**Kick-off: battery-powered crop-spraying drone**

Contract sprayers on small and terraced fields can't use tractors, and knapsack crews are slow and exposed to the chemicals. They want a multirotor that two people can unload from a van, fill and send off. We plan to build 4,000 a year.

**What it must do**
- Carry 16 litres (16 kg) of spray.
- Weigh at most 22 kg with its battery and a dry tank, so that two people can lift it.
- Run on 44.4 V nominal, because customers own chargers for that voltage. Hovering with a full tank may draw 5.5 kW at most.
- Stay up for at least 6 minutes from a full tank, with a fifth of the charge left.
- Spray at least 5 litres a minute in total, with drops that can be set in flight between 120 and 250 microns.
- Follow programmed rows to within 0.1 m and hold its height over the crop.

**Handling**
- Packed for transport, it must fit a van floor space of 1,400 x 1,400 mm under a shelf at 550 mm.
- Tank and battery are exchanged in the field, without tools and with gloves on.
- It works from flat ground, such as a farm track or a mat.
- An aborted flight ends with a full tank: touching down at 0.7 m/s must leave no permanent bend.

**Environment**
- Pesticide mist, sun, dust and rain, and a rinse with a hose every evening. Immersion isn't required.

**Cost**
- Aim for a factory cost of 2,600 euros with one battery. Where a lighter solution costs much more, tell me what it would save, but design for the price.

Processes and suppliers are open.

The designer's answer:

**What the brief means in newtons and amperes**

Take-off mass is 22 + 16 = 38 kg, or 373 N. I want about twice that as full thrust, for gusts and for stopping a descent. I take 800 N on one leg as the hard-landing load, an estimate to be tested.

**1. Four large rotors rather than six small ones.** A pod needs about 83 mm outside its rotor axis, so the axes must lie in a 1,234 mm square. The largest regular hexagon in it has rotors 639 mm apart. Six discs of that size, tips touching, sweep 1.92 m². Four 914 mm discs sweep 2.62 m², so six would need sqrt(2.62/1.92) = 1.17 times the ideal hover power. Four also need fewer motors and controllers. The price is that a failed motor brings the aircraft down. The flight controller therefore stops the other three motors when one fails, and keeps every flight inside a fence set 30 m clear of people, the crew included. It allows 10 m of height and 8 m/s: the fall then takes sqrt(2 x 10/9.81) = 1.4 s and carries 11 m, and a second's delay adds 8 m. Fence and motor stop have still to be programmed and tested, and I need your answer whether crews on small fields can keep those 30 m.

**2. Fold the blades, not the arms.** The axes stand 1,104 x 1,099 mm apart. With blades folded, the bumpers set the footprint at about 1,260 mm square. Folding arms would add four loaded hinges and flex every cable and hose in the arms, for space that isn't needed.

**3. The tank drops through the frame.** A tank under the frame would have to be dragged out between the skids, full. One wholly above it would carry the sump's 4 litres or so on top, about 45 mm more, and leave nothing under the shelf. So a sump hangs through both decks and the tank lifts straight out. The liquid's centre lies 35 mm ahead of the rotors' middle: emptying shifts 16 x 9.81 x 0.035 = 5.5 N m, or 2.5 N per rotor.

**4. Uneven arms make room for it.** Rear arms at 45 degrees would enter the frame at x = 115, where their root blocks would reach into the battery's well. At 35 degrees off the centre line they enter at x = -71, ahead of the sump. The front arms stand at 55 degrees.

**5. Flat decks on channel beams.** Two 1.5 mm 6061-T6 decks lie on 56 mm high beams. Carbon plate would be lighter, but the cost aim decides for aluminium. The rear arms interrupt the side beams for 120 mm, so a 5 mm strap bridges each gap and carries the tank's pads.

**6. Arm tubes sized by their weakest holes.** A rear arm is weakest at its two 9 mm antenna holes, 484 mm from the rotor. In a 40 x 1.5 mm tube, full thrust gives 191 N x 484 mm / 1,183 mm³ = 78 MPa there, before the holes' local peak. A 30 x 1.5 mm tube would have 546 mm³ and 169 MPa, and a local peak of twice that passes the 276 MPa at which 6061-T6 yields. Each tube sits in a slit sleeve with a clamp collar and a key screw.

**7. Direct drive, with the limit in the controller.**
- Each rotor needs 93 N at about 2,800 rpm and 4 N m. Thrust grows with speed squared, so 4,000 rpm gives about 190 N.
- The 100 rpm/V outrunner gives 0.095 N m per ampere: 4 N m at 42 A, and 8 N m at the controller's 84 A limit.
- 4,000 rpm takes about 8 N m and 40 V of the 44.4 V. Nothing is left beyond that, and a tired battery won't reach it.
- Two 12 x 24 x 6 mm bearings carry the shaft. Its head takes the lift from the bell.
- A finned die-cast seat cools the controller in the air that the motor draws.

**8. Moulded blades.** Carbon blades would be stiffer and save part of the 8 x 115 g = 0.92 kg (how much isn't worked out), but laying up 32,000 a year doesn't fit the price. Glass-filled nylon it is. A blade of about 115 g pulls 3.9 kN at full speed. The two 4 mm clamp plates carry that at 3,900 / (2 x 16 x 4) = 30 MPa beside the pivot, and yield at 276. The nylon root isn't shown to last: its fatigue and creep under this pull and the lift's bending have to be worked out.

**9. Spinning discs, each with its own pump.** Hydraulic nozzles tie drop size to pressure and flow. A disc sets it by speed: at 16,000 rpm the 54 mm rim runs at 45 m/s. Throwing 1.5 litres a minute takes 0.025 kg/s x 0.027² x 1,675 = 0.031 N m; the motor is rated at 0.032. Air drag and the shaft seal come on top and have to be measured; the brief's 1.25 litres take 0.025. Peristaltic pumps meter by turns, and a stopped roller shuts the line. About 3 ml a turn at 500 rpm gives 1.5 litres a minute each.

**10. One battery, no tools.** Twelve 18 Ah cells give 44.4 V and 800 Wh. The pack slides down a guide onto a floating connector, under a latch; a tall rib lets it in only one way round. The tank clicks onto two fingers, and a pin in its socket lifts the valve's ball.

**11. Bent plate legs.** 8 mm 6061, bent on a 20 mm radius before it is aged to T6, gives spring as well as strength. Rubber feet join the legs to 6 mm skid rods, 490 mm apart.

**Bought parts**
- Stators and magnet rings, pump and disc motors, bearings, pump tubes, cells, connectors, radio modules and sensors.
- Two RTK antennas stand 544 mm apart on the rear arms, to give heading. A radar under the belly holds height.

**Cables and hoses**
- Two pairs of AWG8 run from the battery to the power hub, for 124 A. Each arm has a 60 A fuse and AWG10 wire.
- All lines along the arms run inside the tubes, in slit grommets. No cable crosses a turning joint.

**How the pieces are made at 4,000 a year**
- Decks, straps, legs and brackets: laser-cut, then bent where needed. No dies to pay for, and hole patterns stay easy to change.
- Beams, root blocks and battery case: sawn from extruded profiles, so that only bores, holes and the front beam's mitres are added.
- Sleeves, motor bases, bells and shafts: turned, for bearing seats and bores.
- Motor seats, caps and battery head: die-cast A380, for fins and bosses. They need draft.
- Covers, pods, guides, pumps and atomisers: injection-moulded. Openings shut off between the mould halves, mostly on edges leaning 3 degrees.
- Tank: blow-moulded HDPE with a 2 mm wall, handle and necks in one piece.
- Gaskets: die-cut. Feet: pressed rubber.

**Order of assembly**
1. Press nuts and standoffs into the sheets; bond and pin the sleeves into the root blocks.
2. Build beams, roots, boards, sensors and battery socket on the lower deck.
3. Hang pumps and tank socket below, then close with the upper deck and straps.
4. Fit both guides and the skids.
5. Wire each arm on the bench with its motor, push it into its sleeve, key and clamp it.
6. Close the pods; fit hatch, avionics, hood and fairings.
7. Run the motors once from a bench supply, to see that each turns its own way, and unplug it. Mount the propellers, and only then load battery and tank.

**Service**
- An arm is held by two screws. To reach its plugs and hose, the battery, tank, hood, avionics tray and hatch cover come off first. A propeller comes off with four screws, once the battery is out.
- Each pump barrel has a drain plug.

**Check against the brief**
- 16 litres: to be tested. By calculation the tank holds 16.9 to the brim. With a belly 10 mm lower it would hold just the 16, with no room for foam; the 10 mm add 10 x 4/45 = 0.9 litres.
- 22 kg dry: missed. My estimate is 24.3 kg with wire and hose, the battery alone 6.1 kg. Carbon decks and tubes, about 830 cm³ in all, would save 830 x (2.70 - 1.55) g = 0.95 kg, and the target would still be missed. I see no cheap cure: may two people unload it with the battery out, at 24.3 - 6.1 = 18.2 kg plus whatever the larger propellers and motors add?
- 44.4 V: met, 12 x 3.7 V. The customers' chargers need an adapter to the pack's plug, which isn't in the model yet.
- 5.5 kW in hover: missed with a full tank. The rotors alone take that at 38 kg (4 x 31 A x 44.4 V). At 40.3 kg they take about 5.5 x (40.3/38)^1.5 = 6.0 kW, and each motor gives 4 x 40.3/38 = 4.2 N m, 6% over its rating. Both fall back once 2.3 litres are sprayed. Propellers of more than 914 x 6.0/5.5 = 1,000 mm must bring the power down, on motors rated for more than 4.2 x 1,000/914 = 4.6 N m; their mass and the room for hood, antennas and folded blades have to be worked out.
- 6 minutes: to be tested. 0.8 x 800 Wh / 5.5 kW = 7.0 minutes; at a constant 6.0 kW it is 6.4. Pumps, discs and electronics take up to 0.4 kW more, which leaves 6.0 and nothing for an ageing pack: the larger propellers must win that back.
- 5 litres a minute: to be tested; 4 x 1.5 = 6 calculated.
- Drops of 120 to 250 microns: to be tested.
- Rows within 0.1 m, and height: to be tested.
- Packed size: to be checked with the larger propellers folded. With the present ones it is about 1,260 x 1,260 x 505 mm.
- Exchange without tools, in gloves: to be tested with gloves. Nothing needs a tool; 35 mm is free under the battery's handle and about 40 mm under the tank's.
- Touchdown at 0.7 m/s: to be tested. I estimate that the legs alone take 0.8 m/s. One leg touching first, at 40.3 kg, has still to be worked out.
- Flat ground: met at rest, but the drain plugs hang only 23 mm above it. Stubble would hit them, and the legs' give at touchdown must be checked against that gap.
- Hosing, mist, rain, dust and sun: to be tested. Boards are varnished, in spaces that drain, not potted. The tank needs a UV-stabilised HDPE.
- 4,000 a year: not shown. The processes suit it, but cycle times, mould cavities and assembly hours have to be worked out.
- 2,600 euros: not costed; parts, tooling and labour must be, before release. Moulded blades, aluminium decks and tubes, and four rotors serve it.
- The aircraft has no stop button: disarming stops the drives, and the battery's key isolates them. That key lies between the rotors, so the remote control has a guarded stop switch that cuts all drives.

**Open points**
- Not yet in the model that follows: the larger propellers and motors, and the chargers' adapter.
- They hold up its release, and so do the blade roots, the costing and your answers on the weight and the 30 m.

design.py (build123d, millimetres) builds the pieces and their assembly, and ends with product, the parts list, where each made piece names the folder of its shop programs. Its other words: bodies: what moves as one, the first standing still; joins: how the copies of a body hold; joints: a tree, each at 0 in the pose drawn; followers: pushed along until they touch; springs: their two ends; order: each copy with the way it comes from, and how far; show: about six seconds of the product at work; limbs: a latch, tab or flap that bends as part of its piece; carries: the load of its use; yearly: how many are made in a year; spec: the ratings, loads, sizes and flows of such a product; drives: what moves each axis; tools: tool points with their payload; balances: it walks, flies, swims or balances; harnesses: wires and cables with their ends, holds and runs, cut to length. Part 1 of 4:

FILE: design.py
"""Crop-spraying quadcopter with a 16 litre tank: the nose points to -x, the skids lie on z = 0."""
import functools
import math
from collections import namedtuple

from build123d import *


UP, DOWN = (0, 0, 1), (0, 0, -1)
SIDES = (-1, 1)
PITCH = {2: 0.4, 3: 0.5, 4: 0.7, 5: 0.8, 6: 1}
CLEAR = {2: 2.4, 3: 3.4, 4: 4.5}
CLINCH_HOLE = {3: 4.2, 4: 5.4}
DRILL_POINT = 0.3  # its length in diameters
WALL, DRAFT, BOARD_T = 2, 1, 1.6
ROOT_R = WALL / 2  # in the inside corners of mouldings
SHUT_OFF = 3  # lean of the edges along which a mould's halves shut on each other
EDGE_BREAK = 0.3  # brushed off the cut edges of decks and brackets
STRIPPED_BARB = 0.2  # as high as a hose barb strips from its mould
PILOT = 2.3  # for 2.9 thread-forming screws

# Rotors and arms, in the order front left, front right, rear left, rear right
ROTOR_X, ROTOR_Y, ARM_Z = 552, 549.5, 250
FRONT_SWEEP, REAR_SWEEP = 55, 35  # off the centre line
FRONT_REACH, REAR_REACH = 533, 761  # rotor axis to the middle of the root block
Arm = namedtuple("Arm", "name end side heading reach hand blade_angle")
ARMS = [Arm("front left", -1, -1, FRONT_SWEEP - 180, FRONT_REACH, -1, 153),
        Arm("front right", -1, 1, 180 - FRONT_SWEEP, FRONT_REACH, 1, 158),
        Arm("rear left", 1, -1, -REAR_SWEEP, REAR_REACH, 1, 138),
        Arm("rear right", 1, 1, REAR_SWEEP, REAR_REACH, -1, 86)]
TUBE_D, TUBE_WALL, TUBE_END = 40, 1.5, -32  # wall and end inside the pod
SEAT_KEY_X, SEAT_KEY_D = -48, 5  # peg that keys the pod to its tube
ANTENNA_X, FEEDER_HOLE = -484, 9
STUD_D, STUD_L = 6, 12  # the antennas' hollow studs
BUNG_T, BUNG_IN, BUNG_X = 6, 5, -72  # grommets in both ends of a tube
LANES = {"power": (9, 1, 10.5), "signals": (-11, -5, 4.4), "hose": (0, -11, 5.8), "feeders": (-5, 9, 5)}  # y, z, hole

# Arm roots, along the arm from the middle of the block
BLOCK_L, BLOCK_W, BLOCK_BORE = 44, 56, 45
BLOCK_SCREWS = [(x, y) for x in (-15, 15) for y in (-22, 22)]
BLOCK_PINS, PIN_D, BLOCK_PIN_L, SLEEVE_PIN_L = [(0, -22), (0, 22)], 5, 10, 6  # spring pins through the decks, and into the sleeve
SLEEVE_D, SLEEVE_BORE, SLEEVE_END, SLEEVE_LIP, SLEEVE_LIP_D = 47, 40.25, 128, 3, 36  # the bore takes drawn tube of 40 +-0.15
SLIT_W, SLIT_L = 3, 45
COLLAR_X, COLLAR_W, COLLAR_D, COLLAR_LUG, COLLAR_TOP, COLLAR_SCREW_Z, COLLAR_BOSS = 120, 12, 54, 8, 38, 32, 30

# Centre frame: two decks on channel beams
BEAM_H, BEAM_W, BEAM_FLANGE, BEAM_WEB = 56, 12, 8, 2  # section
DECK_T, FRAME_Y, FRAME_FRONT, FRAME_TAIL = 1.5, 150, -345, 262
BAY_LOW, BAY_HIGH = ARM_Z - BEAM_H / 2, ARM_Z + BEAM_H / 2
BELLY, DECK_TOP = BAY_LOW - DECK_T, BAY_HIGH + DECK_T
SCREW_Y = FRAME_Y - BEAM_W / 2
LONG_BEAM_FROM, BRACKET_SCREWS, LONG_BEAM_SCREWS, LEG_SCREWS = 28, (50, 74), (150, 220), (195, 245)
SHORT_BEAM_X, SHORT_BEAM_L, SHORT_BEAM_SCREWS, FAIRING_SCREWS = -158, 132, (-48, 0, 48), (-58, -12, 34)
CROSS_SCREWS = (-110, -40, 40, 110)
FLANGE_Z = (BEAM_H - BEAM_FLANGE) / 2
STRAP_T, STRAP_Y, DECK_POST = 5, 125, (-62, 0)
BEAM_PORT, LAMP_HOLE = 20, 16
HOSE_PORTS, HOSE_PORT_D = [(-68, s * 40) for s in SIDES], 25
DECK_PORTS, DECK_PORT_D = [(-200, -125), (-200, 125), (-300, -106)], 14
BATTERY_TIES = [(180, 126, 0), (105, 126, 0), (30, 126, 0), (-61, 74, REAR_SWEEP)]  # bridges for the battery wires' ties: x, y, turn
HATCH_X, HATCH_L, HATCH_W, HATCH_RIM, HATCH_T, GASKET_T = -205, 226, 110, 14, 2.5, 2
GASKET_W, HATCH_STOP = 5, 1.3  # bosses stop the foam's squeeze at 35%
HATCH_SCREWS = [(s * x, s * y) for x, y in (*[(k * 54, HATCH_W / 2 + 9) for k in range(-2, 3)], (HATCH_L / 2 + 9, 0)) for s in SIDES]

# Landing gear
LEG_T, LEG_R, SKID_Y, SKID_Z, ROD_D = 8, 20, 245, 11, 6
FRONT_HEEL, REAR_HEEL, TOE_L, TOE_W = -274, 380, 46, 14
FRONT_SLOPE, FRONT_KNEE_BEND, REAR_SLOPE = 60, 14, 24
FOOT_D, FOOT_L, FOOT_GAP, ROD_GRIP = 22, 80, 24, 40
FOOT_GRIP = 0.6  # by which toe and rod stretch the rubber

# Hood and fairings: three points on each facet of the right side
HOOD_ROUND, HOOD_FLARE = 7, 7
HOOD_CROWN, HOOD_CROWN_R = (-44, 0, -332), 742
HOOD_SHOULDER = ((-382, 135, 283), (-278, 148, 298), (-213, 105, 381))
HOOD_SIDE_X, HOOD_SIDE_Y = -382, 135
HOOD_GATE_Z = 388.5  # a narrow land on the crown's rear edge, where the gate is cut off flush
HOOD_FACETS = [((-470, 78, 272), (-443, 75, 200), (-388, 134, 283)),  # cheek
               ((-470, 74, 273), (-388, 134, 288), (-345, 78, 342)),  # brow
               HOOD_SHOULDER]
HOOD_SCOOP = [((-300, 114, 335), (-200, 142, 335), (-300, 107, 355)),  # wall
              ((-300, 138, 305), (-200, 138, 336), (-300, 118, 312))]  # ledge
GILL_X, GILL_TOP, GILL_DEPTH = -358, 274, 5  # the step in each cheek
HOOD_FRONT = ((-471, -70, 275), (-471, 70, 275), (-443, 0, 200))
HOOD_CHIN = [(-480, 204), (-436, 200), (-374, 172)]
HOOD_BACK = [(-308, 186), (-303, 288), (-278, 298), (-240, 315), (-232, 338), (-202, 350), (-226, 402)]
FAIRING_SLOPE = ((-183, 134, 351), (-92, 151, 281), (-200, 152, 321))
FAIRING_EDGE = [(-226, 266), (-238, 314), (-230, 337), (-201, 348), (-183, 351), (-143, 325), (-118, 298), (-96, 281), (-96, 266)]

# Tank
TANK_WALL, TANK_ROUND, TANK_BLEND = 2, 12, 3
TANK_FRONT, TANK_BACK, TANK_Y, TANK_SEAT, TANK_CREASE, TANK_TOP = -216, 87, 157, 286.5, 345, 463
SUMP_FRONT, SUMP_Y, SUMP_CORNER, SUMP_FLOOR = -40, 107, ((-40, 70.5), (11.5, 107)), 121
TANK_FACETS = [((-90, TANK_Y, 300), (-90, TANK_Y, 400), (TANK_FRONT, 92, 300)),  # front corner
               ((-90, 153, 410), (TANK_BACK, 154, 392), (-90, 122, TANK_TOP)),  # shoulder
               ((TANK_BACK, 150, 402), (TANK_BACK, 45, TANK_TOP), (68, 120, TANK_TOP))]  # rear corner
TANK_SLOPE = ((TANK_FRONT, 408), (-162, TANK_TOP))
SUMP_SLOPE = ((34, SUMP_FLOOR), (SUMP_FRONT, 136))
SUMP_BEADS, BEAD_R, BEAD_DEPTH = (175, 230), 12, 4.5  # stiffen the flat rear wall
HANDLE_D, HANDLE_PATH = 20, [(-144, 440), (-106, 495), (12, 495), (16, 440)]
GRIP_WELL = [(-114, 474), (-90, 444), (-10, 444), (0, 474)]  # sinks the top under the handle, for a gloved hand
NECK_X, NECK_D, NECK_BORE, NECK_TOP, CAP_SKIRT = 56, 45, 34, 485, 17
OUTLET_X, OUTLET_D, OUTLET_Z, OUTLET_BORE, VALVE_SKIRT = 60, 32, 109, 21, 10
NECK_PITCH, NECK_SEAL_T, NECK_SEAL_GAP = 3, 2.5, 2  # both necks have a moulded thread, and squeeze a flat ring by a fifth
BLOW_X, BLOW_D, BLOW_STUB = -15, 10, 26  # the blow pin's stub, on the parison's axis, is drilled away
GAUGE_AT, GAUGE_HOLE, GAUGE_BUNG, GAUGE_LIP = (46, -68), 20, 16, 1  # the bung spreads the grommet's lip
TANK_PADS, PAD_D, PAD_H = [(x, s * y) for x, y in ((-82, 127), (62, 134)) for s in SIDES], 16, 5  # on the frame's straps
WELL_FRONT, WELL_BACK, WELL_Y, WELL_CORNER = -46, 89, 113, (9.5, 73.5)  # the decks' opening
WELL_RELIEF = ROOT_R - 0.2  # in the upper deck
LINER_LOW, LINER_FLANGE = 200, 11  # the tank's guide, 3 clear of the sump
LINER_SCREWS = [(x, s * y) for x, y in ((-52.5, 50), (20, 119.5), (78, 119.5)) for s in SIDES]
CATCH_X, CATCH_W, CATCH_Z, CATCH_DEPTH = 28, 20, 164, 2.5  # two fingers click into grooves of the sump
BALL_D, BALL_Z, VALVE_LIFT, SPIGOT_D = 9, -11.8, 3, 16  # from the outlet's end
SPRING_D, SPRING_WIRE, SPRING_Z, SPRING_L, SPRING_FREE = 8, 0.6, -8.85, 20, 28

# Tank socket, manifold and pumps
SHEET_T, SHEET_R, TRAY_Y, SOCKET_Y = 2, 2, 112, 116
SOCKET_Z, SOCKET_W, LID_T = 100.5, 38, 2.5
BARREL_D, BARREL_X, BARREL_YS, MANIFOLD_H, MANIFOLD_EAR = 40, -5, (-54, -18, 18, 54), 63, 84
TAIL_Z, TAIL_END, TAIL_ROOT = -12, -39, -28  # hose tails of the manifold
RISER_X, RISER_BORE, RISER_FOOT, DRAIN_X, DRAIN_D, DRAIN_BOSS, DRAIN_SEAL_GAP = -18.5, 6.4, 8.5, -14, 6, 7.5, 0.8  # in each barrel a suction riser, over a drain plug
PUMP_X, PUMP_Z, PUMP_PITCH = -92, 142, 51
PUMP_YS = [(k - 1.5) * PUMP_PITCH for k in range(4)]
TRACK_R, PUMP_WALL, PUMP_DEPTH, PUMP_END, PUMP_CORNER, PUMP_ROOF, COVER_BOSS = 22, 2.5, 25, 30, 4.2, 3, 5.5
PUMP_SCREWS, PUMP_MOTOR_SCREWS = [(25, 0), (-19, 19), (-19, -19)], [(0, -11), (0, 11)]
PUMP_TUBE_D, PUMP_TUBE_BORE, PUMP_TUBE_Z = 9.6, 6.4, -15  # 3 ml a turn
PORT_Y = TRACK_R - PUMP_TUBE_D / 2
ROLLER_D, ROLLER_L, ROLLER_R, ROLLER_BORE, CARRIER_T, CARRIER_GAP = 12, 13, 13.4, 4.1, 3, 13.4  # squeeze the tube's two walls from 3.2 to 2.6
ROLLER_PIN_L = 18
PUMP_MOTOR_D, PUMP_MOTOR_L = 28, 60
SHROUD_T, SHROUD_X, SHROUD_BACK, SHROUD_LOW, SHROUD_HIGH = 1, -109, -72, 151, 212
SHROUD_SCREWS = [(-84, 162), (-84, 201)]  # x, z

# Battery
BATTERY_X, CASE_L, CASE_W, CASE_WALL, CASE_LOW, CASE_HIGH = 151, 110, 174, 2.1, 58, 296
CASE_RIB = 2.2  # the ribs run in the guide
KEY_Y, KEY_RIB = -49, 7  # one tall rib lets the pack in one way round only
SEAL_T, SEAL_GAP = 1, 0.8  # the pack's gaskets, free and squeezed
CASE_SCREWS = [(i * 50, s * 82) for i in SIDES for s in SIDES]
CELL_T, CELL_W, CELL_H, CELLS, TAB_X, TAB_H = 13, 88, 155, 12, 22, 6
LINK_L, LINK_W, LINK_T, FUSE_H = 30, 18, 1, 10  # the fuse stands on the last cell's plus tab
PROBED_CELLS, PROBE_SIZE = (1, 6, 10), (10, 5, 2.5)  # a thermistor on one cell in four
FACE_PAD, EDGE_PAD = (CELL_H - 20, 80, 10), (CELL_H - 20, 140, 12)  # foam round the stack of cells
HEAD_SEAM, HEAD_TOP, BMS_Z = 318, 350, 308
HEAD_PLAN = [(-60, -93.5, 10), (60, -93.5, 10), (90, -40, 10), (90, 40, 10), (60, 93.5, 10), (-60, 93.5, 10)]
BMS_SCREWS = [(x, s * 60) for x in (-46, 46) for s in SIDES]
NOSE_SCREWS = [(77, -48), (77, 48)]
HEAD_WINDOW = [(-36, -79, 5), (-8, -79, 5), (-8, 6, 5), (38, 6, 5), (38, 79, 5), (-36, 79, 5)]
SWITCH_PAD_AT, SWITCH_PAD = (21, -40), (38, 68, 1.5)  # leads the board's heat into the head
HAND_WELL_X, HAND_WELL_W, HAND_WELL_Z = 42, 104, 323  # open to the front, so that it drains
BAR_W, BAR_L, BAR_RISE, BAR_H, BAR_FOOT = 24, 152, 8, 8, 3  # the handle: 35 x 100 is free under it
BAR_SCREWS = [(i * 6, s * 70) for i in SIDES for s in SIDES]
KEYPAD_X, KEYPAD_SIZE = 66, (26, 56, 1)
PLUG_X, PLUG_L, PLUG_W, PLUG_SCREW_Y, PLUG_FLANGE = 75, 16, 44, 29, (24, 70, 3)
CONTACT_D, CONTACT_L, CONTACT_PITCH, SOCKET_FLOAT = 7, 14, 11, 1.5
GUIDE_LOW, GUIDE_WALL = 200, 2.5
GUTTER_R = 0.7  # rounds the whole floor between the guide's collar and its cheeks
GUIDE_SCREWS = [(x, s * 104) for x in (-36, 36) for s in SIDES]
LATCH_X, LATCH_W, LATCH_BARB, LATCH_HOOK = 94, 20, 2.5, HEAD_SEAM + 0.2

# Pod, from the rotor axis at the arm's height, +x outward
POD_R, POD_BAND, POD_FLOOR, COWL_TOP, COWL_MOUTH = 57, 20, -52, 78, 43.5
BAND_R = POD_R - 0.4
COWL_OUT = [(POD_R, 0), (BAND_R, POD_BAND, 4), (48.8, 28, 3), (47.6, COWL_TOP, 6)]
COWL_IN = [(POD_R - WALL, 0), (BAND_R - WALL, POD_BAND - 0.8, 2), (46.8, 27.2, 5), (45.6, COWL_TOP - WALL, 4)]
BOWL_OUT = [(POD_R, 0), (BAND_R, -POD_BAND, 4), (46, -33, 20), (31, POD_FLOOR, 5)]
BOWL_IN = [(POD_R - WALL, 0), (BAND_R - WALL, 0.7 - POD_BAND, 2), (44.4, -31.8, 20), (30, POD_FLOOR + WALL, 3)]
NECK_ROWS = [(-77, 25, 24), (-62, 35, 25.8), (-28, 45, 26.5)]  # x, half width, half height
SHELL_SCREWS = [(43.5, -25), (43.5, 25), (-33, -40.5), (-33, 40.5)]
VENT_ANGLES, VENT_R, VENT_SIZE = [turn for turn in range(-165, 181, 15) if abs(turn) not in (30, 135)], 38, (14, 6)
LENS_X, LENS_L, LENS_H = -3, 44, 24
BUMPER_ROWS = [(24, 95, 32), (58, 86, 32), (76, 68, 30), (84, 48, 27)]  # x, width, height
SEAT_TOP, SEAT_T, SEAT_BACK, SEAT_NOSE, SEAT_Y, SADDLE_WALL, CLAMP_GAP = 24, 4, -62, 38, 31, 3, 0.5
SEAT_LUGS, LUG_R, LUG_W = (-112, -52, 52, 112), 49.5, 7  # centre the cowl round the motor's bell
SEAT_FINS, FIN_RS, FIN_T, FIN_TOP = [s * turn for turn in range(52, 125, 12) for s in SIDES], (29.5, 45), 2.6, 35
SADDLE_SCREWS, CAP_FLANGE = [(x, s * 26) for x in (-55, -42) for s in SIDES], 5
MOTOR_SCREWS = [(i * 16, s * 16) for i in SIDES for s in SIDES]  # M4 on a 45 circle
ESC_Z, ESC_BACK, ESC_Y, ESC_SCREWS, POSTS = 15, -28, 49, [(32, -25), (32, 25)], [(0, -22), (0, 22)]
PHASE_X, PHASE_PITCH = 33, 10
HEAT_PAD, HEAT_PAD_T = [(-4, 16.5, 2), (10.5, 16.5, 2), (10.5, 11, 1), (24, 11, 2)], 1.5  # half its outline

# Motor 8020 and propeller
BASE_D, BASE_T, BEARING_D, BEARING_W, SHAFT_D = 56, 7, 24, 6, 12  # bearings 6901
BEARING_SEAT, DISTANCE_D, DISTANCE_BORE = BEARING_D - 0.01, 15, 12.5  # the seats, M7, and the tube between the inner rings
BEARING_ZS, STATOR_Z, STATOR_D, STATOR_H, STATOR_BORE, TEETH, MAGNETS = (30, 60), 42, 80, 20, 34, 24, 28
BELL_D, RING_BORE, BELL_Z, HUB_D, HUB_TOP, SHAFT_HEAD = 88.6, 85.6, 70, 36, 84, 15
BELL_VENTS, BELL_VENT, BELL_RECESS = 8, [(21, 5.5, 3.5), (37, 12, 3.5)], (20, 40)
PLATE_T, PLATE_END_R, PIVOT_X, WASHER_T, ROOT_T, ROOT_W = 4, 12, 36, 1.6, 10, 32
PIVOT_D, PIVOT_L, PIVOT_THREAD, BUSH_D = 8, 20, 11, 12  # shoulder screw ISO 7379 in a bush
SHANK_T, ROOT_RIM = 6.6, 3.5  # the root is cored out between its rim and the ring round its bush
SPACER_H, SPACER_D, SPACER_BORE = ROOT_T + 2 * WASHER_T, 34, 16
HUB_SCREWS = [(i * 9, s * 9) for i in SIDES for s in SIDES]
BLADE_Z = HUB_TOP + PLATE_T + SPACER_H / 2
BLADE_ROWS = [  # from the pivot: x, leading edge, trailing edge, thickness, twist for 325 of pitch, rise
    (18, 16, -16, SHANK_T, 0, 0), (32, 16, -18, 6.6, 8, -1), (55, 19, -29, 6.6, 21, -3), (80, 24, -40, 6.5, 24, -4),
    (118, 25, -42, 6.4, 19, -2), (168, 24, -39, 6, 14, 1), (228, 21, -34, 5.3, 11, 3), (288, 18, -29, 4.4, 9, 5),
    (348, 13, -24, 3.4, 8, 7), (396, 7, -20, 2.4, 7, 8.5), (421, -3, -17, 1.5, 6.5, 9)]
BLADE_LAND = 0.9
FOLD_LEAD, FOLD_LAG = 113, 113

# Atomiser
NOZZLE_D, NOZZLE_FLANGE, NOZZLE_FLOOR, NOZZLE_END = 30, 52, -97, -113
FEED_X, FEED_D, FEED_BORE, FEED_TOP, FEED_L, FEED_Z, FEED_TAIL = -21, 7, 4, -58, 42, -105, -40
DISC_D, DISC_Z, DISC_HUB, DISC_RIBS = 54, -118.5, -108, 24
DISC_MOTOR_D, DISC_MOTOR_L, DISC_MOTOR_SCREWS = 24, 40, [(0, -8), (0, 8)]

# Boards, radio and sensors
POWER_X, POWER_SIZE, POWER_SCREWS = -166, (112, 72), [(x, s * 10) for x in (-51, 24) for s in SIDES]
HUB_X, HUB_SIZE, HUB_BOARD_SCREWS = -273, (88, 108), [(i * 39, s * 49) for i in SIDES for s in SIDES]
STANDOFF_H = 8
BUFFERS, BUFFER_H = [(x, s * 82) for x in (-324, -232) for s in SIDES], 15
RACK_FRONT, RACK_BACK, RACK_Y, RACK_T, RACK_BOSS = -348, -219, 92, 2.5, 6
RACK_Z = DECK_TOP + BUFFER_H
FLIGHT_X, FLIGHT_SIZE, FLIGHT_SCREWS = -314, (60, 84), [(i * 25, s * 18) for i in SIDES for s in SIDES]
FEEDER_X, FEEDER_SIZE, FEEDER_SCREWS = -234, (22, 84), [(0, -37), (0, 37)]
MODULE_SIZE, MODULE_EAR = (52, 32, 16), 31
MODULES = {"RTK receiver": (-278, -64, 0), "Data link": (-278, 64, 0), "Backup supply": (-265, 0, 90)}  # x, y, turn
VISION_X, RADAR_X, LIGHT_X, SENSOR_PORT = -412, -295, -376, 12
VISION_SCREWS, RADAR_SCREWS, LIGHT_SCREWS = [(0, -40), (0, 40)], [(0, -28), (0, 28)], [(0, -16), (0, 16)]
VISION_LEAD, RADAR_LEAD, LIGHT_LEAD = (0, -20), (-5, 64), (0, 0)
MOUNT_W, MOUNT_TOP, MOUNT_SCREW_Y, MOUNT_FLANGE = 26, 32, 27, 3


# ---------------------------------------------------------------- Sketches and features

Drilling = namedtuple("Drilling", "at along d depth tap tap_depth ream", defaults=(0, 0, 0))


def tapped(at, along, size, length, depth=None):
    """A tapped hole, drilled four pitches deeper than its thread."""
    return Drilling(at, along, size - PITCH[size], depth or length + 4 * PITCH[size], size, length)


def slope(degrees):
    return math.tan(math.radians(degrees))


def polar(radius, degrees):
    return radius * math.cos(math.radians(degrees)), radius * math.sin(math.radians(degrees))


def rectangle(length, width, radius=0, x=0, y=0):
    return [(x + i * length / 2, y + j * width / 2, radius) for i, j in ((-1, -1), (1, -1), (1, 1), (-1, 1))]


def both_sides(half):
    """An outline that is symmetric about the x axis, from the corners of one half."""
    return [*half, *[(x, -y, *rest) for x, y, *rest in reversed(half)]]


def outline(corners, plane=Plane.XY, inset=0, holes=()):
    """A sketch through corners (x, y) or (x, y, radius), less round holes (x, y, d)."""
    points = [corner[:2] for corner in corners]
    clockwise = sum(p[0] * q[1] - q[0] * p[1] for p, q in zip(points, points[1:] + points[:1])) < 0
    with BuildSketch(plane) as sketch:
        with BuildLine():
            Polyline(points[::-1] if clockwise else points, close=True)
        make_face()
        for x, y, *radius in corners:
            if any(radius):
                fillet(sketch.vertices().sort_by_distance((x, y, 0))[0], radius[0])
        if inset:
            offset(amount=-inset, kind=Kind.INTERSECTION)
        for x, y, d in holes:
            with Locations((x, y)):
                Circle(d / 2, mode=Mode.SUBTRACT)
    return sketch.sketch


def turned(profile, at=(0, 0, 0), along=UP, mode=Mode.ADD):
    """Revolves a profile of (radius, height) corners."""
    base = Plane(origin=at, z_dir=along)
    return revolve(outline(profile, Plane(origin=at, x_dir=base.x_dir, z_dir=-base.y_dir)), Axis(at, along), mode=mode)


def ring(bore, outside, low, high, **where):
    turned([(bore / 2, low), (outside / 2, low), (outside / 2, high), (bore / 2, high)], **where)


def posts(places, d, root, tip, draft=DRAFT, mode=Mode.ADD):
    """Upright bosses or cored holes, d across at the root and drafted toward the tip."""
    post = turned([(0, root), (d / 2, root), (d / 2 - abs(tip - root) * slope(draft), tip), (0, tip)], mode=Mode.PRIVATE)
    with Locations(*places):
        add(post, mode=mode)


def barb(tip, way, d, high=0.5):
    """A hose barb just behind the tip of a tail that is d across and points along way."""
    turned([(d / 2 - 0.2, 0), (d / 2 + high, -3), (d / 2 - 0.2, -3.3)], tip, way)


def prism(corners, root, tip, draft=0, inset=0, mode=Mode.ADD):
    """An upright extrusion that narrows from root to tip by its draft."""
    extrude(outline(corners, Plane.XY.offset(root), inset), tip - root, taper=draft, mode=mode)


def across(corners, width, y=0, mode=Mode.ADD):
    """A side profile (x, z), extruded evenly about y."""
    extrude(outline(corners, Plane.XZ.offset(-y)), width / 2, both=True, mode=mode)


def drill(holes):
    cuts = []
    for hole in holes:
        r, point = (hole.ream or hole.d) / 2, DRILL_POINT * hole.d
        mouth = [(hole.tap / 2, 0), (hole.tap / 2, hole.tap_depth), (r, hole.tap_depth)] if hole.tap else [(r, 0)]
        cuts.append(turned([(0, 0), *mouth, (r, hole.depth - point), (0, hole.depth)], hole.at, hole.along, Mode.PRIVATE))
    if cuts:
        add(cuts, mode=Mode.SUBTRACT)


def trim(point, normal, inset):
    """Cuts away what lies outside a plane, set in by inset."""
    normal = Vector(normal).normalized()
    split(bisect_by=Plane(origin=Vector(point) - normal * inset, z_dir=normal), keep=Keep.BOTTOM)


def round_roots(builder, z, radius=ROOT_R):
    """Rounds the inside corners that lie at the height z."""
    fillet(builder.edges().filter_by_position(Axis.Z, z - 0.01, z + 0.01).filter_by(lambda edge: edge.is_interior), radius)


def break_edges(builder, thickness):
    """Chamfers a sheet's cut edges on both faces; holes for screws, pins and clinch nuts keep theirs."""
    cut = builder.edges().filter_by(lambda edge: edge.radius > PIN_D if edge.is_closed else abs(edge.length - thickness) > 0.001)
    chamfer(cut, EDGE_BREAK)


def facet(points, inside, inset, sides=SIDES):
    """Cuts the facet through three points on the given sides, and keeps what lies toward the point inside."""
    for side in sides:
        a, b, c = (Vector(x, side * y, z) for x, y, z in points)
        normal = (b - a).cross(c - a)
        trim(a, normal if normal.dot(a - Vector(inside)) > 0 else -normal, inset)


Bend = namedtuple("Bend", "start angle radius k length")
Blank = namedtuple("Blank", "corners holes thickness bends")


def bend(start, angle, radius, thickness):
    k = 0.38 if radius <= thickness else 0.43
    return Bend(start, angle, radius, k, math.radians(abs(angle)) * (radius + k * thickness))


def flats(blank):
    """Where the flat's own frame lies for each face of a bent blank."""
    places = [Location()]
    for b in blank.bends:
        height = blank.thickness + b.radius if b.angle > 0 else -b.radius
        places.append(places[-1] * Pos(0, b.start, height) * Rot(b.angle, 0, 0) * Pos(0, -b.start - b.length, -height))
    return places


def fold(blank):
    """Extrudes the faces of a blank and revolves its bends, which all run along x."""
    flat = outline(blank.corners, holes=blank.holes)
    edges = [-1000, *[v for b in blank.bends for v in (b.start, b.start + b.length)], 1000]
    bands = [flat & outline(rectangle(2000, high - low, y=(low + high) / 2)) for low, high in zip(edges, edges[1:])]
    for place, face in zip(flats(blank), bands[::2]):
        extrude(place * face, blank.thickness, dir=Plane(place).z_dir)
    for place, zone, b in zip(flats(blank), bands[1::2], blank.bends):
        box, way = zone.bounding_box(), math.copysign(1, b.angle)
        section = outline(rectangle(box.size.X, blank.thickness, 0, box.center().X, blank.thickness / 2), Plane.XZ.offset(-b.start))
        axis = Axis((0, b.start, blank.thickness + b.radius if way > 0 else -b.radius), (way, 0, 0))
        revolve(place * section, axis.located(place), abs(b.angle))


def facing(at, way=UP):
    """The place of a part whose z axis points along way."""
    return Plane(origin=at, z_dir=way).location


def spot(place, x=0, y=0, z=0):
    return [round(v, 3) for v in (place * Pos(x, y, z)).position]


def heading(place, x, y, z):
    return [round(v, 5) for v in (place * Pos(x, y, z)).position - place.position]


FLIP = Rot(180, 0, 0)
PODS = [Pos(arm.end * ROTOR_X, arm.side * ROTOR_Y, ARM_Z) * Rot(0, 0, arm.heading) for arm in ARMS]
ROOTS = [pod * Pos(-arm.reach, 0, 0) for pod, arm in zip(PODS, ARMS)]
ROTORS = [pod * Rot(0, 0, arm.blade_angle - arm.heading) for pod, arm in zip(PODS, ARMS)]
PIVOTS = [rotor * Rot(0, 0, turn) * Pos(PIVOT_X, 0, BLADE_Z) for rotor in ROTORS for turn in (0, 180)]
MOUNTS = [pod * Pos(ANTENNA_X, 0, 0) for pod in PODS[2:]]
PUMPS = [Pos(PUMP_X, PUMP_YS[k], PUMP_Z) for k in (1, 2, 0, 3)]
ROLLERS = [polar(ROLLER_R, turn) for turn in (0, 120, 240)]
BATTERY, VALVE, MANIFOLD = Pos(BATTERY_X, 0, 0), Pos(OUTLET_X, 0, OUTLET_Z), Pos(OUTLET_X, 0, SOCKET_Z - LID_T)
CELL_YS = [(k - (CELLS - 1) / 2) * CELL_T for k in range(CELLS)]
TAB_TOP = CASE_LOW + CELL_H + TAB_H


def shifted(places, x):
    return [(x + u, v) for u, v in places]


def mirrored(places):
    return [(x, side * y) for side in SIDES for x, y in places]


# Deck screws of the right side; those that also carry a leg or bracket are longer.
FRONT_BLOCK, REAR_BLOCK = ([tuple(spot(root, x, y)[:2]) for x, y in BLOCK_SCREWS] for root in ROOTS[1::2])
SHORT_BEAM = [(SHORT_BEAM_X + x, SCREW_Y) for x in SHORT_BEAM_SCREWS]
FRONT_LEG_HOLES = [FRONT_BLOCK[0], FRONT_BLOCK[2], *SHORT_BEAM[:2]]
TRAY_HOLES = [REAR_BLOCK[1], REAR_BLOCK[3]]
BRACKET_HOLES = [(x, SCREW_Y) for x in BRACKET_SCREWS]
DECK_HOLES = [*FRONT_BLOCK, *REAR_BLOCK, *SHORT_BEAM, *BRACKET_HOLES, *[(x, SCREW_Y) for x in LONG_BEAM_SCREWS],
              *[(x, y) for x in (FRAME_FRONT + BEAM_W / 2, FRAME_TAIL - BEAM_W / 2) for y in CROSS_SCREWS if y > 0]]
BELLY_HOLES = [hole for hole in DECK_HOLES if hole not in FRONT_LEG_HOLES + TRAY_HOLES + BRACKET_HOLES]
STRAP_HOLES = TRAY_HOLES + BRACKET_HOLES
BELLY_SCREWS, DECK_SCREWS = [*mirrored(BELLY_HOLES), DECK_POST], [*mirrored([hole for hole in DECK_HOLES if hole not in STRAP_HOLES]), DECK_POST]
BOARD_POSTS = shifted(POWER_SCREWS, POWER_X) + shifted(HUB_BOARD_SCREWS, HUB_X)
SENSOR_SCREWS = shifted(VISION_SCREWS, VISION_X) + shifted(RADAR_SCREWS, RADAR_X) + shifted(LIGHT_SCREWS, LIGHT_X)
SENSOR_LEADS = shifted([VISION_LEAD], VISION_X) + shifted([RADAR_LEAD], RADAR_X) + shifted([LIGHT_LEAD], LIGHT_X)
PLUG_SCREWS = mirrored([(PLUG_X, PLUG_SCREW_Y)])
SOCKET_SCREWS = shifted(PLUG_SCREWS, BATTERY_X)
DECK_PINS = [tuple(spot(root, x, y)[:2]) for root in ROOTS for x, y in BLOCK_PINS]
DECK_NUTS_M3 = shifted(HATCH_SCREWS, HATCH_X) + LINER_SCREWS
DECK_NUTS_M4 = shifted(GUIDE_SCREWS, BATTERY_X) + BUFFERS
MODULE_PLACES = [Pos(x, y, RACK_Z + RACK_T) * Rot(0, 0, turn) for x, y, turn in MODULES.values()]
MODULE_SCREWS = [tuple(spot(place, side * MODULE_EAR)[:2]) for place in MODULE_PLACES for side in SIDES]
RACK_BOARD_Z = RACK_Z + RACK_T + RACK_BOSS


def hood_side(x):
    """Half the width of the hood at x."""
    return HOOD_SIDE_Y + (x - HOOD_SIDE_X) * slope(HOOD_FLARE)


HOOD_SCREW_X = FRAME_FRONT + BEAM_W / 2
HOOD_SCREWS = [((HOOD_SCREW_X, side * hood_side(HOOD_SCREW_X), ARM_Z + level * FLANGE_Z), (*polar(1, side * (90 + HOOD_FLARE)), 0))
               for side in SIDES for level in SIDES]


# ---------------------------------------------------------------- Centre frame

def tank_well(back):
    x, y = WELL_CORNER
    return [(WELL_FRONT, y, 10), (x, WELL_Y, 10), (back, WELL_Y)]


def key_way(grow):
    """The outline of the battery's key rib, grown all round."""
    return rectangle(KEY_RIB + 2 * grow, 3 + 2 * grow, 0.5 + grow, (CASE_L + KEY_RIB) / 2, KEY_Y)


def deck_sketch(nose, holes, windows, relief=0):
    """A deck with its well for tank and battery, relieved for the guides' rounded roots."""
    guide_x, guide_y = BATTERY_X + CASE_L / 2 + 5.8, CASE_W / 2 + 5.8
    well = both_sides([*tank_well(WELL_BACK), (WELL_BACK, guide_y, 2), (guide_x, guide_y, 8)])
    edge = both_sides([*nose, (-300, 139, 10), (-245, FRAME_Y, 10), (FRAME_TAIL, FRAME_Y, 3)])
    with BuildSketch() as deck:
        add(outline(edge, holes=[*holes, *[(x, y, CLEAR[4]) for x, y in (*mirrored(DECK_HOLES), DECK_POST)]]))
        for opening in (well, [(BATTERY_X + x, y, r) for x, y, r in key_way(5)]):
            add(outline(opening, inset=-relief), mode=Mode.SUBTRACT)
        for window in windows:
            add(outline(window), mode=Mode.SUBTRACT)
    return deck.sketch


def lower_deck_sketch():
    holes = [(x, y, d) for places, d in ((BOARD_POSTS, CLINCH_HOLE[3]), (SENSOR_SCREWS, CLEAR[3]), (SENSOR_LEADS, SENSOR_PORT), (HOSE_PORTS, HOSE_PORT_D),
                                         (SOCKET_SCREWS, CLINCH_HOLE[4])) for x, y in places]
    bridges = [Pos(x, side * y) * Rot(0, 0, side * turn) for x, y, turn in BATTERY_TIES for side in SIDES]
    tie_slots = [[(*spot(bridge, u, v)[:2], r) for u, v, r in rectangle(6, 2.5, 0.8, 0, edge * 4)] for bridge in bridges for edge in SIDES]
    return deck_sketch([(-430, 62, 10), (-352, 133, 10)], holes, tie_slots)


def upper_deck_sketch():
    holes = [(x, y, d) for places, d in ((DECK_NUTS_M3, CLINCH_HOLE[3]), (DECK_NUTS_M4, CLINCH_HOLE[4]), (DECK_PORTS, DECK_PORT_D)) for x, y in places]
    return deck_sketch([(FRAME_FRONT, 133, 3)], holes, [rectangle(HATCH_L, HATCH_W, 12, HATCH_X), rectangle(PLUG_L + 4, PLUG_W + 4, 2, BATTERY_X + PLUG_X)], WELL_RELIEF)


DECK_DRILLINGS = [Drilling((x, y, 0), UP, PIN_D, DECK_T + 2) for x, y in DECK_PINS]


def make_lower_deck():
    with BuildPart() as deck:
        extrude(lower_deck_sketch(), DECK_T)
        break_edges(deck, DECK_T)
        drill(DECK_DRILLINGS)
    return deck.part


def make_upper_deck():
    with BuildPart() as deck:
        extrude(upper_deck_sketch(), DECK_T)
        break_edges(deck, DECK_T)
        drill(DECK_DRILLINGS)
    return deck.part


STRAP_DRILLINGS = [Drilling((x, y, 0), UP, CLEAR[4], STRAP_T + 2) for x, y in STRAP_HOLES]


def frame_strap_sketch():
    return outline([(-108, 123, 4), (-98, 110, 4), (-56, STRAP_Y, 15), (86, STRAP_Y, 4), (86, FRAME_Y, 4), (-72, FRAME_Y, 15)])


def make_frame_strap():
    """Carries the tank's and the tail's weight across the gap in the side beams where a rear arm comes out"""
    with BuildPart() as strap:
        extrude(frame_strap_sketch(), STRAP_T)
        drill(STRAP_DRILLINGS)
    return strap.part


# Beams run along x with their screw line on y = 0 and their web toward +y.
BEAM_SECTION = both_sides([(BEAM_W / 2, BEAM_H / 2, 0.5), (-BEAM_W / 2, BEAM_H / 2, 0.5), (-BEAM_W / 2, BEAM_H / 2 - BEAM_FLANGE, 0.5),
                           (BEAM_W / 2 - BEAM_WEB, BEAM_H / 2 - BEAM_FLANGE, 1.5)])
FRONT_BEAM_HALF = hood_side(HOOD_SCREW_X) - WALL / math.cos(math.radians(HOOD_FLARE))
TAIL_BEAM_HALF = FRAME_Y - BEAM_W


def flange_holes(places):
    return [tapped((x, 0, level * BEAM_H / 2), (0, 0, -level), 4, BEAM_FLANGE + 2) for x in places for level in SIDES]


def web_hole(d):
    return Drilling((0, BEAM_W / 2, 0), (0, -1, 0), d, BEAM_W)


LONG_BEAM_HOLES = flange_holes(BRACKET_SCREWS + LONG_BEAM_SCREWS) + [tapped((x, BEAM_W / 2, level * FLANGE_Z), (0, -1, 0), 4, BEAM_W + 2) for x in LEG_SCREWS for level in SIDES]
SHORT_BEAM_HOLES = flange_holes(SHORT_BEAM_SCREWS) + [tapped((s * x, BEAM_W / 2, FLANGE_Z), (0, -1, 0), 3, 7.5) for s in SIDES for x in FAIRING_SCREWS]  # for either side
TAIL_BEAM_HOLES = [*flange_holes(CROSS_SCREWS), web_hole(LAMP_HOLE)]
FRONT_BEAM_HOLES = [*flange_holes(CROSS_SCREWS), web_hole(BEAM_PORT),
                    *[tapped((y - WALL * v, WALL * u, z - ARM_Z), (-v, u, 0), 3, 8) for (_, y, z), (u, v, _) in HOOD_SCREWS]]


def beam(start, end, holes, mitre=0):
    with BuildPart() as part:
        extrude(outline(BEAM_SECTION, Plane.YZ.offset(start - 2)), end - start + 4)
        trim((start, 0, 0), (-1, slope(mitre), 0), 0)
        trim((end, 0, 0), (1, slope(mitre), 0), 0)
        drill(holes)
    return part.part


def make_long_beam():
    return beam(LONG_BEAM_FROM, FRAME_TAIL, LONG_BEAM_HOLES)


def make_short_beam():
    return beam(-SHORT_BEAM_L / 2, SHORT_BEAM_L / 2, SHORT_BEAM_HOLES)


def make_tail_beam():
    return beam(-TAIL_BEAM_HALF, TAIL_BEAM_HALF, TAIL_BEAM_HOLES)


def make_front_beam():
    return beam(-FRONT_BEAM_HALF, FRONT_BEAM_HALF, FRONT_BEAM_HOLES, HOOD_FLARE)


SLEEVE_PIN_Y = SLEEVE_BORE / 2 + 0.2
BLOCK_HOLES = [*[tapped((x, y, level * BEAM_H / 2), (0, 0, -level), 4, 12) for x, y in BLOCK_SCREWS for level in SIDES],
               *[Drilling((x, y, level * BEAM_H / 2), (0, 0, -level), PIN_D, BLOCK_PIN_L + 2) for x, y in BLOCK_PINS for level in SIDES],
               *[Drilling((0, side * (BLOCK_W / 2 - 2), 0), (0, -side, 0), PIN_D, 7) for side in SIDES]]


def block_section(bore):
    half = [(BLOCK_W / 2 - 2, 8), (BLOCK_W / 2, 12), (BLOCK_W / 2, BEAM_H / 2, 1), (16, BEAM_H / 2), (14, BEAM_H / 2 - 2)]
    return outline(both_sides(half + [(-x, *rest) for x, *rest in reversed(half)]), Plane.YZ, holes=[(0, 0, bore)])


def make_root_block():
    with BuildPart() as block:
        extrude(block_section(BLOCK_BORE), BLOCK_L / 2, both=True)
        chamfer(block.edges().filter_by(GeomType.CIRCLE).group_by(SortBy.RADIUS)[-1].sort_by(Axis.X)[-1], 0.8)
        drill(BLOCK_HOLES)
    return block.part


SLEEVE_SEAT = BLOCK_BORE - 0.06  # bond line
SLEEVE_OUT = [(SLEEVE_SEAT / 2 - 0.5, -BLOCK_L / 2), (SLEEVE_SEAT / 2, 0.5 - BLOCK_L / 2), (SLEEVE_SEAT / 2, BLOCK_L / 2), (SLEEVE_D / 2, BLOCK_L / 2),
              (SLEEVE_D / 2, SLEEVE_END - 0.5), (SLEEVE_D / 2 - 0.5, SLEEVE_END)]
SLEEVE_IN = [(SLEEVE_BORE / 2 + 1, SLEEVE_END), (SLEEVE_BORE / 2, SLEEVE_END - 1), (SLEEVE_BORE / 2, SLEEVE_LIP - BLOCK_L / 2),
             (SLEEVE_LIP_D / 2, SLEEVE_LIP - BLOCK_L / 2), (SLEEVE_LIP_D / 2, 1 - BLOCK_L / 2), (SLEEVE_LIP_D / 2 + 1, -BLOCK_L / 2)]
SLEEVE_HOLES = [Drilling((x, side * outside / 2, 0), (0, -side, 0), d, 7) for x, outside, d in ((0, SLEEVE_SEAT, PIN_D), (COLLAR_X, SLEEVE_D, 4.2)) for side in SIDES]


def make_arm_sleeve():
    with BuildPart() as sleeve:
        turned(SLEEVE_OUT + SLEEVE_IN, along=(1, 0, 0))
        with BuildSketch():
            with Locations((SLEEVE_END, 0)):
                SlotCenterToCenter(2 * SLIT_L, SLIT_W)
        extrude(amount=SLEEVE_D, mode=Mode.SUBTRACT)
        drill(SLEEVE_HOLES)
    return sleeve.part


COLLAR_HOLES = [Drilling((0, -COLLAR_LUG, COLLAR_SCREW_Z), (0, 1, 0), CLEAR[4], COLLAR_LUG + 0.5),
                tapped((0, COLLAR_LUG, COLLAR_SCREW_Z), (0, -1, 0), 4, COLLAR_LUG + 2), tapped((0, -COLLAR_BOSS, 0), (0, 1, 0), 4, 9)]


def collar_section(bore):
    with BuildSketch() as section:
        Circle(COLLAR_D / 2)
        with Locations((0, COLLAR_TOP / 2)):
            RectangleRounded(2 * COLLAR_LUG, COLLAR_TOP, 1.5)
        with Locations((-COLLAR_BOSS / 2, 0)):
            RectangleRounded(COLLAR_BOSS, 11, 1.5)
        Circle(bore / 2, mode=Mode.SUBTRACT)
    return section.sketch


def make_clamp_collar():
    with BuildPart() as collar:
        extrude(Plane.YZ * collar_section(SLEEVE_D), COLLAR_W / 2, both=True)
        prism(rectangle(2 * COLLAR_W, SLIT_W), 0, COLLAR_TOP, mode=Mode.SUBTRACT)
        drill(COLLAR_HOLES)
    return collar.part


def tube_root(reach):
    return SLEEVE_LIP + 0.5 - BLOCK_L / 2 - reach


def tube_holes(reach):
    """The key screw enters from either side, where the lift doesn't stress the tube."""
    holes = [Drilling((SEAT_KEY_X, 0, -TUBE_D / 2), UP, SEAT_KEY_D + 0.2, 5), *[Drilling((COLLAR_X - reach, side * TUBE_D / 2, 0), (0, -side, 0), 4.2, 5) for side in SIDES]]
    feeders = [Drilling((ANTENNA_X, 0, level * TUBE_D / 2), (0, 0, -level), FEEDER_HOLE, 6) for level in SIDES]
    return holes + feeders * (reach == REAR_REACH)


def arm_tube(reach):
    with BuildPart() as tube:
        ring(TUBE_D - 2 * TUBE_WALL, TUBE_D, tube_root(reach), TUBE_END, along=(1, 0, 0))
        drill(tube_holes(reach))
    return tube.part


def make_front_arm_tube():
    return arm_tube(FRONT_REACH)


def make_rear_arm_tube():
    return arm_tube(REAR_REACH)


def tube_grommet_sketch():
    """Each hole is slit to the rim, so that the grommet goes over the laid lines; the tube presses the slits shut."""
    with BuildSketch() as grommet:
        Circle(TUBE_D / 2 - TUBE_WALL + 0.2)
        for y, z, d in LANES.values():
            with Locations((y, z)):
                Circle(d / 2, mode=Mode.SUBTRACT)
                Rectangle(TUBE_D / 2, 0.3, math.degrees(math.atan2(z, y)), (Align.MIN, Align.CENTER), Mode.SUBTRACT)
    return grommet.sketch


def make_tube_grommet():
    with BuildPart() as grommet:
        extrude(tube_grommet_sketch(), BUNG_T)
    return grommet.part


BUNGS = [pod * Plane.YZ.offset(x - BUNG_T / 2).location for pod, arm in zip(PODS, ARMS) for x in (tube_root(arm.reach) + BUNG_IN, BUNG_X)]
HATCH_EDGE = rectangle(HATCH_L + 2 * HATCH_RIM, HATCH_W + 2 * HATCH_RIM, 10)


def hatch_gasket_sketch():
    with BuildSketch() as gasket:
        RectangleRounded(HATCH_L + 2 * GASKET_W, HATCH_W + 2 * GASKET_W, 12 + GASKET_W)
        RectangleRounded(HATCH_L, HATCH_W, 12, mode=Mode.SUBTRACT)
    return gasket.sketch


def make_hatch_gasket():
    with BuildPart() as gasket:
        extrude(hatch_gasket_sketch(), GASKET_T)
    return gasket.part


def make_hatch_cover():
    with BuildPart() as cover:
        prism(HATCH_EDGE, 0, HATCH_T, 1)
        lip = rectangle(HATCH_L - 1, HATCH_W - 1, 12)
        prism(lip, 0, -2.8)
        prism(lip, 0, -2.8, inset=1.5, mode=Mode.SUBTRACT)
        with Locations((0, 0, -1)), GridLocations(HATCH_L / 5, 0, 4, 1):
            Box(1.5, HATCH_W - 3, 2)
        posts(HATCH_SCREWS, 7, 0, -HATCH_STOP)
        posts(HATCH_SCREWS, CLEAR[3], HATCH_T, -HATCH_STOP, 0, Mode.SUBTRACT)
        posts(HATCH_SCREWS, 6.72, HATCH_T, HATCH_T - 2, 45, Mode.SUBTRACT)  # flush heads, as the full tank's floor lies on the cover
    return cover.part


# ---------------------------------------------------------------- Landing gear

def handed(blank, side):
    """The left leg is the right one's blank turned over."""
    return blank._replace(corners=[(side * x, *rest) for x, *rest in blank.corners], holes=[(side * x, *rest) for x, *rest in blank.holes])


def toe_line(place, bends):
    """How far down its blank a leg's toe lies, to stand at the skid's height."""
    shin = place * flats(Blank((), (), LEG_T, bends))[-1]
    return (SKID_Z - spot(shin, 0, 0, LEG_T / 2)[2]) / heading(shin, 0, 1, 0)[2]


FRONT_LEG, REAR_LEG = Pos(0, 0, BELLY - LEG_T), Pos(0, FRAME_Y, BAY_HIGH) * Rot(-90, 0, 0)
HIP = bend(FRAME_Y + 1, -FRONT_SLOPE, LEG_R, LEG_T)
KNEE = bend(HIP.start + HIP.length + 68, -FRONT_KNEE_BEND, LEG_R, LEG_T)
HAUNCH = bend(BEAM_H + 1.5, REAR_SLOPE, LEG_R, LEG_T)
FRONT_TOE, REAR_TOE = toe_line(FRONT_LEG, [HIP, KNEE]), toe_line(REAR_LEG, [HAUNCH])


def toe(heel, line, way):
    """Corners from a leg's heel round its toe, which points along way, to its instep."""
    return [(heel, line + TOE_W / 2, 5), (heel + way * TOE_L, line + TOE_W / 2, 2), (heel + way * TOE_L, line - TOE_W / 2, 2), (heel + way * 18, line - TOE_W / 2, 5)]


def front_leg_blank(side):
    hip_end, knee_end = HIP.start + HIP.length, KNEE.start + KNEE.length
    corners = [(-232, 104, 6), (-250, 132, 6), (-250, hip_end), (-352, KNEE.start - 14, 20), (-352, knee_end + 7, 20), *toe(FRONT_HEEL, FRONT_TOE, 1),
               (-316, knee_end + 6, 18), (-316, KNEE.start - 9, 13), (-282, KNEE.start - 24, 30), (-148, hip_end), (-148, 132, 6), (-208, 104, 6)]
    return handed(Blank(corners, [], LEG_T, [HIP, KNEE]), side)


def rear_leg_blank(side):
    hip_end = HAUNCH.start + HAUNCH.length
    corners = [(184, -3, 4), (256, -3, 4), (260, 26, 10), (284, HAUNCH.start - 1), (284, hip_end), (405, REAR_TOE - 72, 25), *toe(REAR_HEEL, REAR_TOE, -1),
               (377, REAR_TOE - 66, 12), (222, hip_end + 12, 20), (184, hip_end + 4, 3)]
    return handed(Blank(corners, [], LEG_T, [HAUNCH]), side)


def front_leg_holes(side):
    return [Drilling((side * x, y, LEG_T), DOWN, CLEAR[4], LEG_T + 2) for x, y in FRONT_LEG_HOLES]

def rear_leg_holes(side):
    return [Drilling((side * x, BEAM_H / 2 + level * FLANGE_Z, 0), UP, CLEAR[4], LEG_T + 2) for x in LEG_SCREWS for level in SIDES]


def bent(blank, holes=()):
    with BuildPart() as part:
        fold(blank)
        drill(holes)
    return part.part


def make_front_left_leg():
    return bent(front_leg_blank(-1), front_leg_holes(-1))


def make_front_right_leg():
    return bent(front_leg_blank(1), front_leg_holes(1))


def make_rear_left_leg():
    return bent(rear_leg_blank(-1), rear_leg_holes(-1))


def make_rear_right_leg():
    return bent(rear_leg_blank(1), rear_leg_holes(1))


def foot_place(side, way):
    """A foot's z axis runs along the skid, from the toe toward the rod."""
    heel, lean = (FRONT_HEEL, 90 - FRONT_SLOPE - FRONT_KNEE_BEND) if way > 0 else (REAR_HEEL, REAR_SLOPE)
    return Pos(heel + way * FOOT_GAP, side * SKID_Y, SKID_Z) * Rot(side * lean, 0, 0) * Rot(0, way * 90, 0)


ROD_FROM, ROD_TO = FRONT_HEEL + FOOT_GAP + FOOT_L - ROD_GRIP, REAR_HEEL - FOOT_GAP - FOOT_L + ROD_GRIP


def make_foot():
    with BuildPart() as foot:
        turned([(0, 0), (FOOT_D / 2 - 2, 0), (FOOT_D / 2, 6, 6), (FOOT_D / 2, FOOT_L - 14, 15), (ROD_D / 2 + 3, FOOT_L), (0, FOOT_L)])
        prism(rectangle(TOE_W - FOOT_GRIP, LEG_T - FOOT_GRIP), 0, TOE_L - FOOT_GAP, mode=Mode.SUBTRACT)
        posts([(0, 0)], ROD_D - FOOT_GRIP, FOOT_L, FOOT_L - ROD_GRIP, 0, Mode.SUBTRACT)
    return foot.part


def make_skid_rod():
    with BuildPart() as rod:
        ring(0, ROD_D, ROD_FROM, ROD_TO, along=(1, 0, 0))
    return rod.part


# ---------------------------------------------------------------- Hood and fairings

@functools.cache
def hood_body(inset, crease=0):
    """The hood's closed form, inset from its outside; crease is the radius in its hollows."""
    middle = (-300, 0, 260)
    with BuildPart() as body:
        with Locations((-320, 0, 280)):
            Box(330, 360, 280)
        with Locations(HOOD_CROWN):
            Sphere(HOOD_CROWN_R - HOOD_ROUND, rotation=(90, 0, 0), mode=Mode.INTERSECT)
        facet(HOOD_FRONT, middle, HOOD_ROUND, [1])
        for points in HOOD_FACETS:
            facet(points, middle, HOOD_ROUND)
        for side in SIDES:
            trim((HOOD_SIDE_X, side * HOOD_SIDE_Y, 0), (-slope(HOOD_FLARE), side, 0), HOOD_ROUND)
        offset(amount=HOOD_ROUND - inset, kind=Kind.ARC)
        for side in SIDES:
            add(hood_hollows(side, inset, crease), mode=Mode.SUBTRACT)
    return body.part


def hood_hollows(side, inset, crease):
    """The scoop along a shoulder and the step in a cheek; both run out toward the nose."""
    with BuildPart() as scoop:
        prism(rectangle(340, 100, 0, -320, side * 130), 260, 420)
        for points in HOOD_SCOOP:
            facet(points, (-300, side * 160, 360), -inset, [side])
    with BuildPart() as gill:
        across([(-480, 150), (GILL_X + inset, 150), (GILL_X + inset, GILL_TOP + inset), (-480, GILL_TOP + 8 + inset)], 100, side * 130)
        trim((HOOD_SIDE_X, side * (HOOD_SIDE_Y - GILL_DEPTH), 0), (slope(HOOD_FLARE), -side, 0), -inset)
    return [hollow.fillet(crease, hollow.edges()) if crease else hollow for hollow in (scoop.part, gill.part)]


HOOD_HOLES = [Drilling(at, (-u, -v, 0), CLEAR[3], WALL + 2) for at, (u, v, _) in HOOD_SCREWS]


def hood_moulding():
    with BuildPart() as hollow:
        add(hood_body(WALL + ROOT_R))
        offset(amount=ROOT_R, kind=Kind.ARC)
    with BuildPart() as hood:
        add(hood_body(0, ROOT_R))
        add(hollow.part, mode=Mode.SUBTRACT)
        across([*HOOD_CHIN, *HOOD_BACK, (HOOD_CHIN[0][0], HOOD_BACK[-1][1])], 400, mode=Mode.INTERSECT)
        trim((0, 0, HOOD_GATE_Z), UP, 0)
    return hood.part


def drilled(blank, holes):
    with BuildPart() as part:
        add(blank)
        drill(holes)
    return part.part


def make_hood():
    return drilled(hood_moulding(), HOOD_HOLES)


def fairing_body(side, inset):
    with BuildPart() as body:
        with Locations((-165, side * (FRAME_Y + WALL - HOOD_ROUND - 50), 310)):
            Box(240, 100, 180)
        for points in (HOOD_SHOULDER, FAIRING_SLOPE):
            facet(points, (-165, 0, 260), HOOD_ROUND, [side])
        offset(amount=HOOD_ROUND - inset, kind=Kind.ARC)
    return body.part


def fairing(side):
    with BuildPart() as part:
        add(fairing_body(side, 0))
        add(fairing_body(side, WALL), mode=Mode.SUBTRACT)
        across(FAIRING_EDGE, 80, side * FRAME_Y, Mode.INTERSECT)
        for x in FAIRING_SCREWS:
            ring(0, CLEAR[3], -1, WALL + 1, at=(SHORT_BEAM_X + x, side * FRAME_Y, ARM_Z + FLANGE_Z), along=(0, side, 0), mode=Mode.SUBTRACT)
    return part.part


def make_left_fairing():
    return fairing(-1)


def make_right_fairing():
    return fairing(1)


# ---------------------------------------------------------------- Tank

def drafted(x, z, normal_x, normal_z):
    """A face of the tank that runs across it, drafted both ways from the parting at y = 0."""
    for side in SIDES:
        trim((x, 0, z), (normal_x, side * slope(DRAFT) * math.hypot(normal_x, normal_z), normal_z), TANK_ROUND)


def tank_belly(face, inset):
    """The rounded belly, as far as one face of the hollow under the handle."""
    with BuildPart() as belly:
        with Locations((-60, 0, 365)):
            Box(340, 340, 200)
        for flat in ((TANK_FRONT, 0, -1, 0), (TANK_BACK, 0, 1, 0), (0, TANK_SEAT, 0, -1), (0, TANK_TOP, 0, 1)):
            drafted(*flat)
        for (x0, z0), (x1, z1) in (TANK_SLOPE, face):
            drafted(x0, z0, z0 - z1, x1 - x0)
        for side in SIDES:
            for lean in SIDES:
                trim((0, side * TANK_Y, TANK_CREASE), (0, side, lean * slope(3)), TANK_ROUND)
        for points in TANK_FACETS:
            facet(points, (0, 0, TANK_CREASE), TANK_ROUND)
        offset(amount=TANK_ROUND - inset, kind=Kind.ARC)
        if face[1] != GRIP_WELL[-1]:
            trim((face[1][0] + 2 * TANK_ROUND, 0, 0), (1, 0, 0), 0)
    return belly.part


def catch_groove(side, inset):
    """A long ramp, and under it a flank at 45 degrees, which a firm pull draws past the finger."""
    face, floor, low = SUMP_Y + 1 - inset, SUMP_Y - CATCH_DEPTH - 0.5 - inset, CATCH_Z - 0.5 - 0.4 * inset
    corners = [(side * face, LINER_LOW - 4), (side * floor, low, 1 + inset), (side * face, low - face + floor)]
    return extrude(outline(corners, Plane.YZ), TANK_BACK, mode=Mode.PRIVATE)


@functools.cache
def tank_body(inset):
    """The tank's closed form, inset from its outside: belly, sump, handle, filler neck and outlet."""
    with BuildPart() as sump:
        prism(rectangle(200, 2 * (SUMP_Y - TANK_ROUND), x=20), SUMP_FLOOR, TANK_SEAT + 30)
        (x0, z0), (x1, z1) = SUMP_SLOPE
        for face in ((SUMP_FRONT, 0, -1, 0), (TANK_BACK - 1, 0, 1, 0), (0, SUMP_FLOOR, 0, -1), (x0, z0, z0 - z1, x1 - x0)):
            drafted(*face)
        facet([(*SUMP_CORNER[0], 0), (*SUMP_CORNER[0], 100), (*SUMP_CORNER[1], 0)], (20, 0, 0), TANK_ROUND)
        offset(amount=TANK_ROUND - inset, kind=Kind.ARC)
        add([catch_groove(side, inset) for side in SIDES], mode=Mode.SUBTRACT)
        r, flare = BEAD_R + inset, WELL_Y * slope(2 * DRAFT)
        for z in SUMP_BEADS:
            turned([(0, -WELL_Y), (r + flare, -WELL_Y), (r, 0), (r + flare, WELL_Y), (0, WELL_Y)], (TANK_BACK - 1 + BEAD_R - BEAD_DEPTH, 0, z), (0, 1, 0), Mode.SUBTRACT)
    with BuildPart() as body:
        add([tank_belly(face, inset) for face in zip(GRIP_WELL, GRIP_WELL[1:])])
        add(sump.part)
        fillet(body.edges(Select.NEW), TANK_BLEND + inset)
        with BuildLine(Plane.XZ) as path:
            FilletPolyline(HANDLE_PATH, radius=20)
        with BuildSketch(Plane(origin=path.line @ 0, x_dir=(0, 1, 0), z_dir=path.line % 0)):
            Circle(HANDLE_D / 2 - inset)
        sweep(path=path.line)
        fillet(body.edges(Select.NEW), TANK_BLEND + inset)
        for rim, d, inward in (((NECK_X, 0, NECK_TOP), NECK_D, DOWN), ((OUTLET_X, 0, OUTLET_Z), OUTLET_D, UP)):
            r = d / 2 - 1.05 * inset  # necks stretch less
            turned([(0, inset), (r, inset, 0.5 + 0.6 * inset), (r, 34), (0, 34)], rim, inward)
            fillet(body.edges(Select.NEW), 0.8 + inset)
    return body.part


GAUGE_SEAT = (*GAUGE_AT, TANK_TOP - abs(GAUGE_AT[1]) * slope(DRAFT))
GAUGE_UP = (0, *polar(1, 90 + DRAFT))
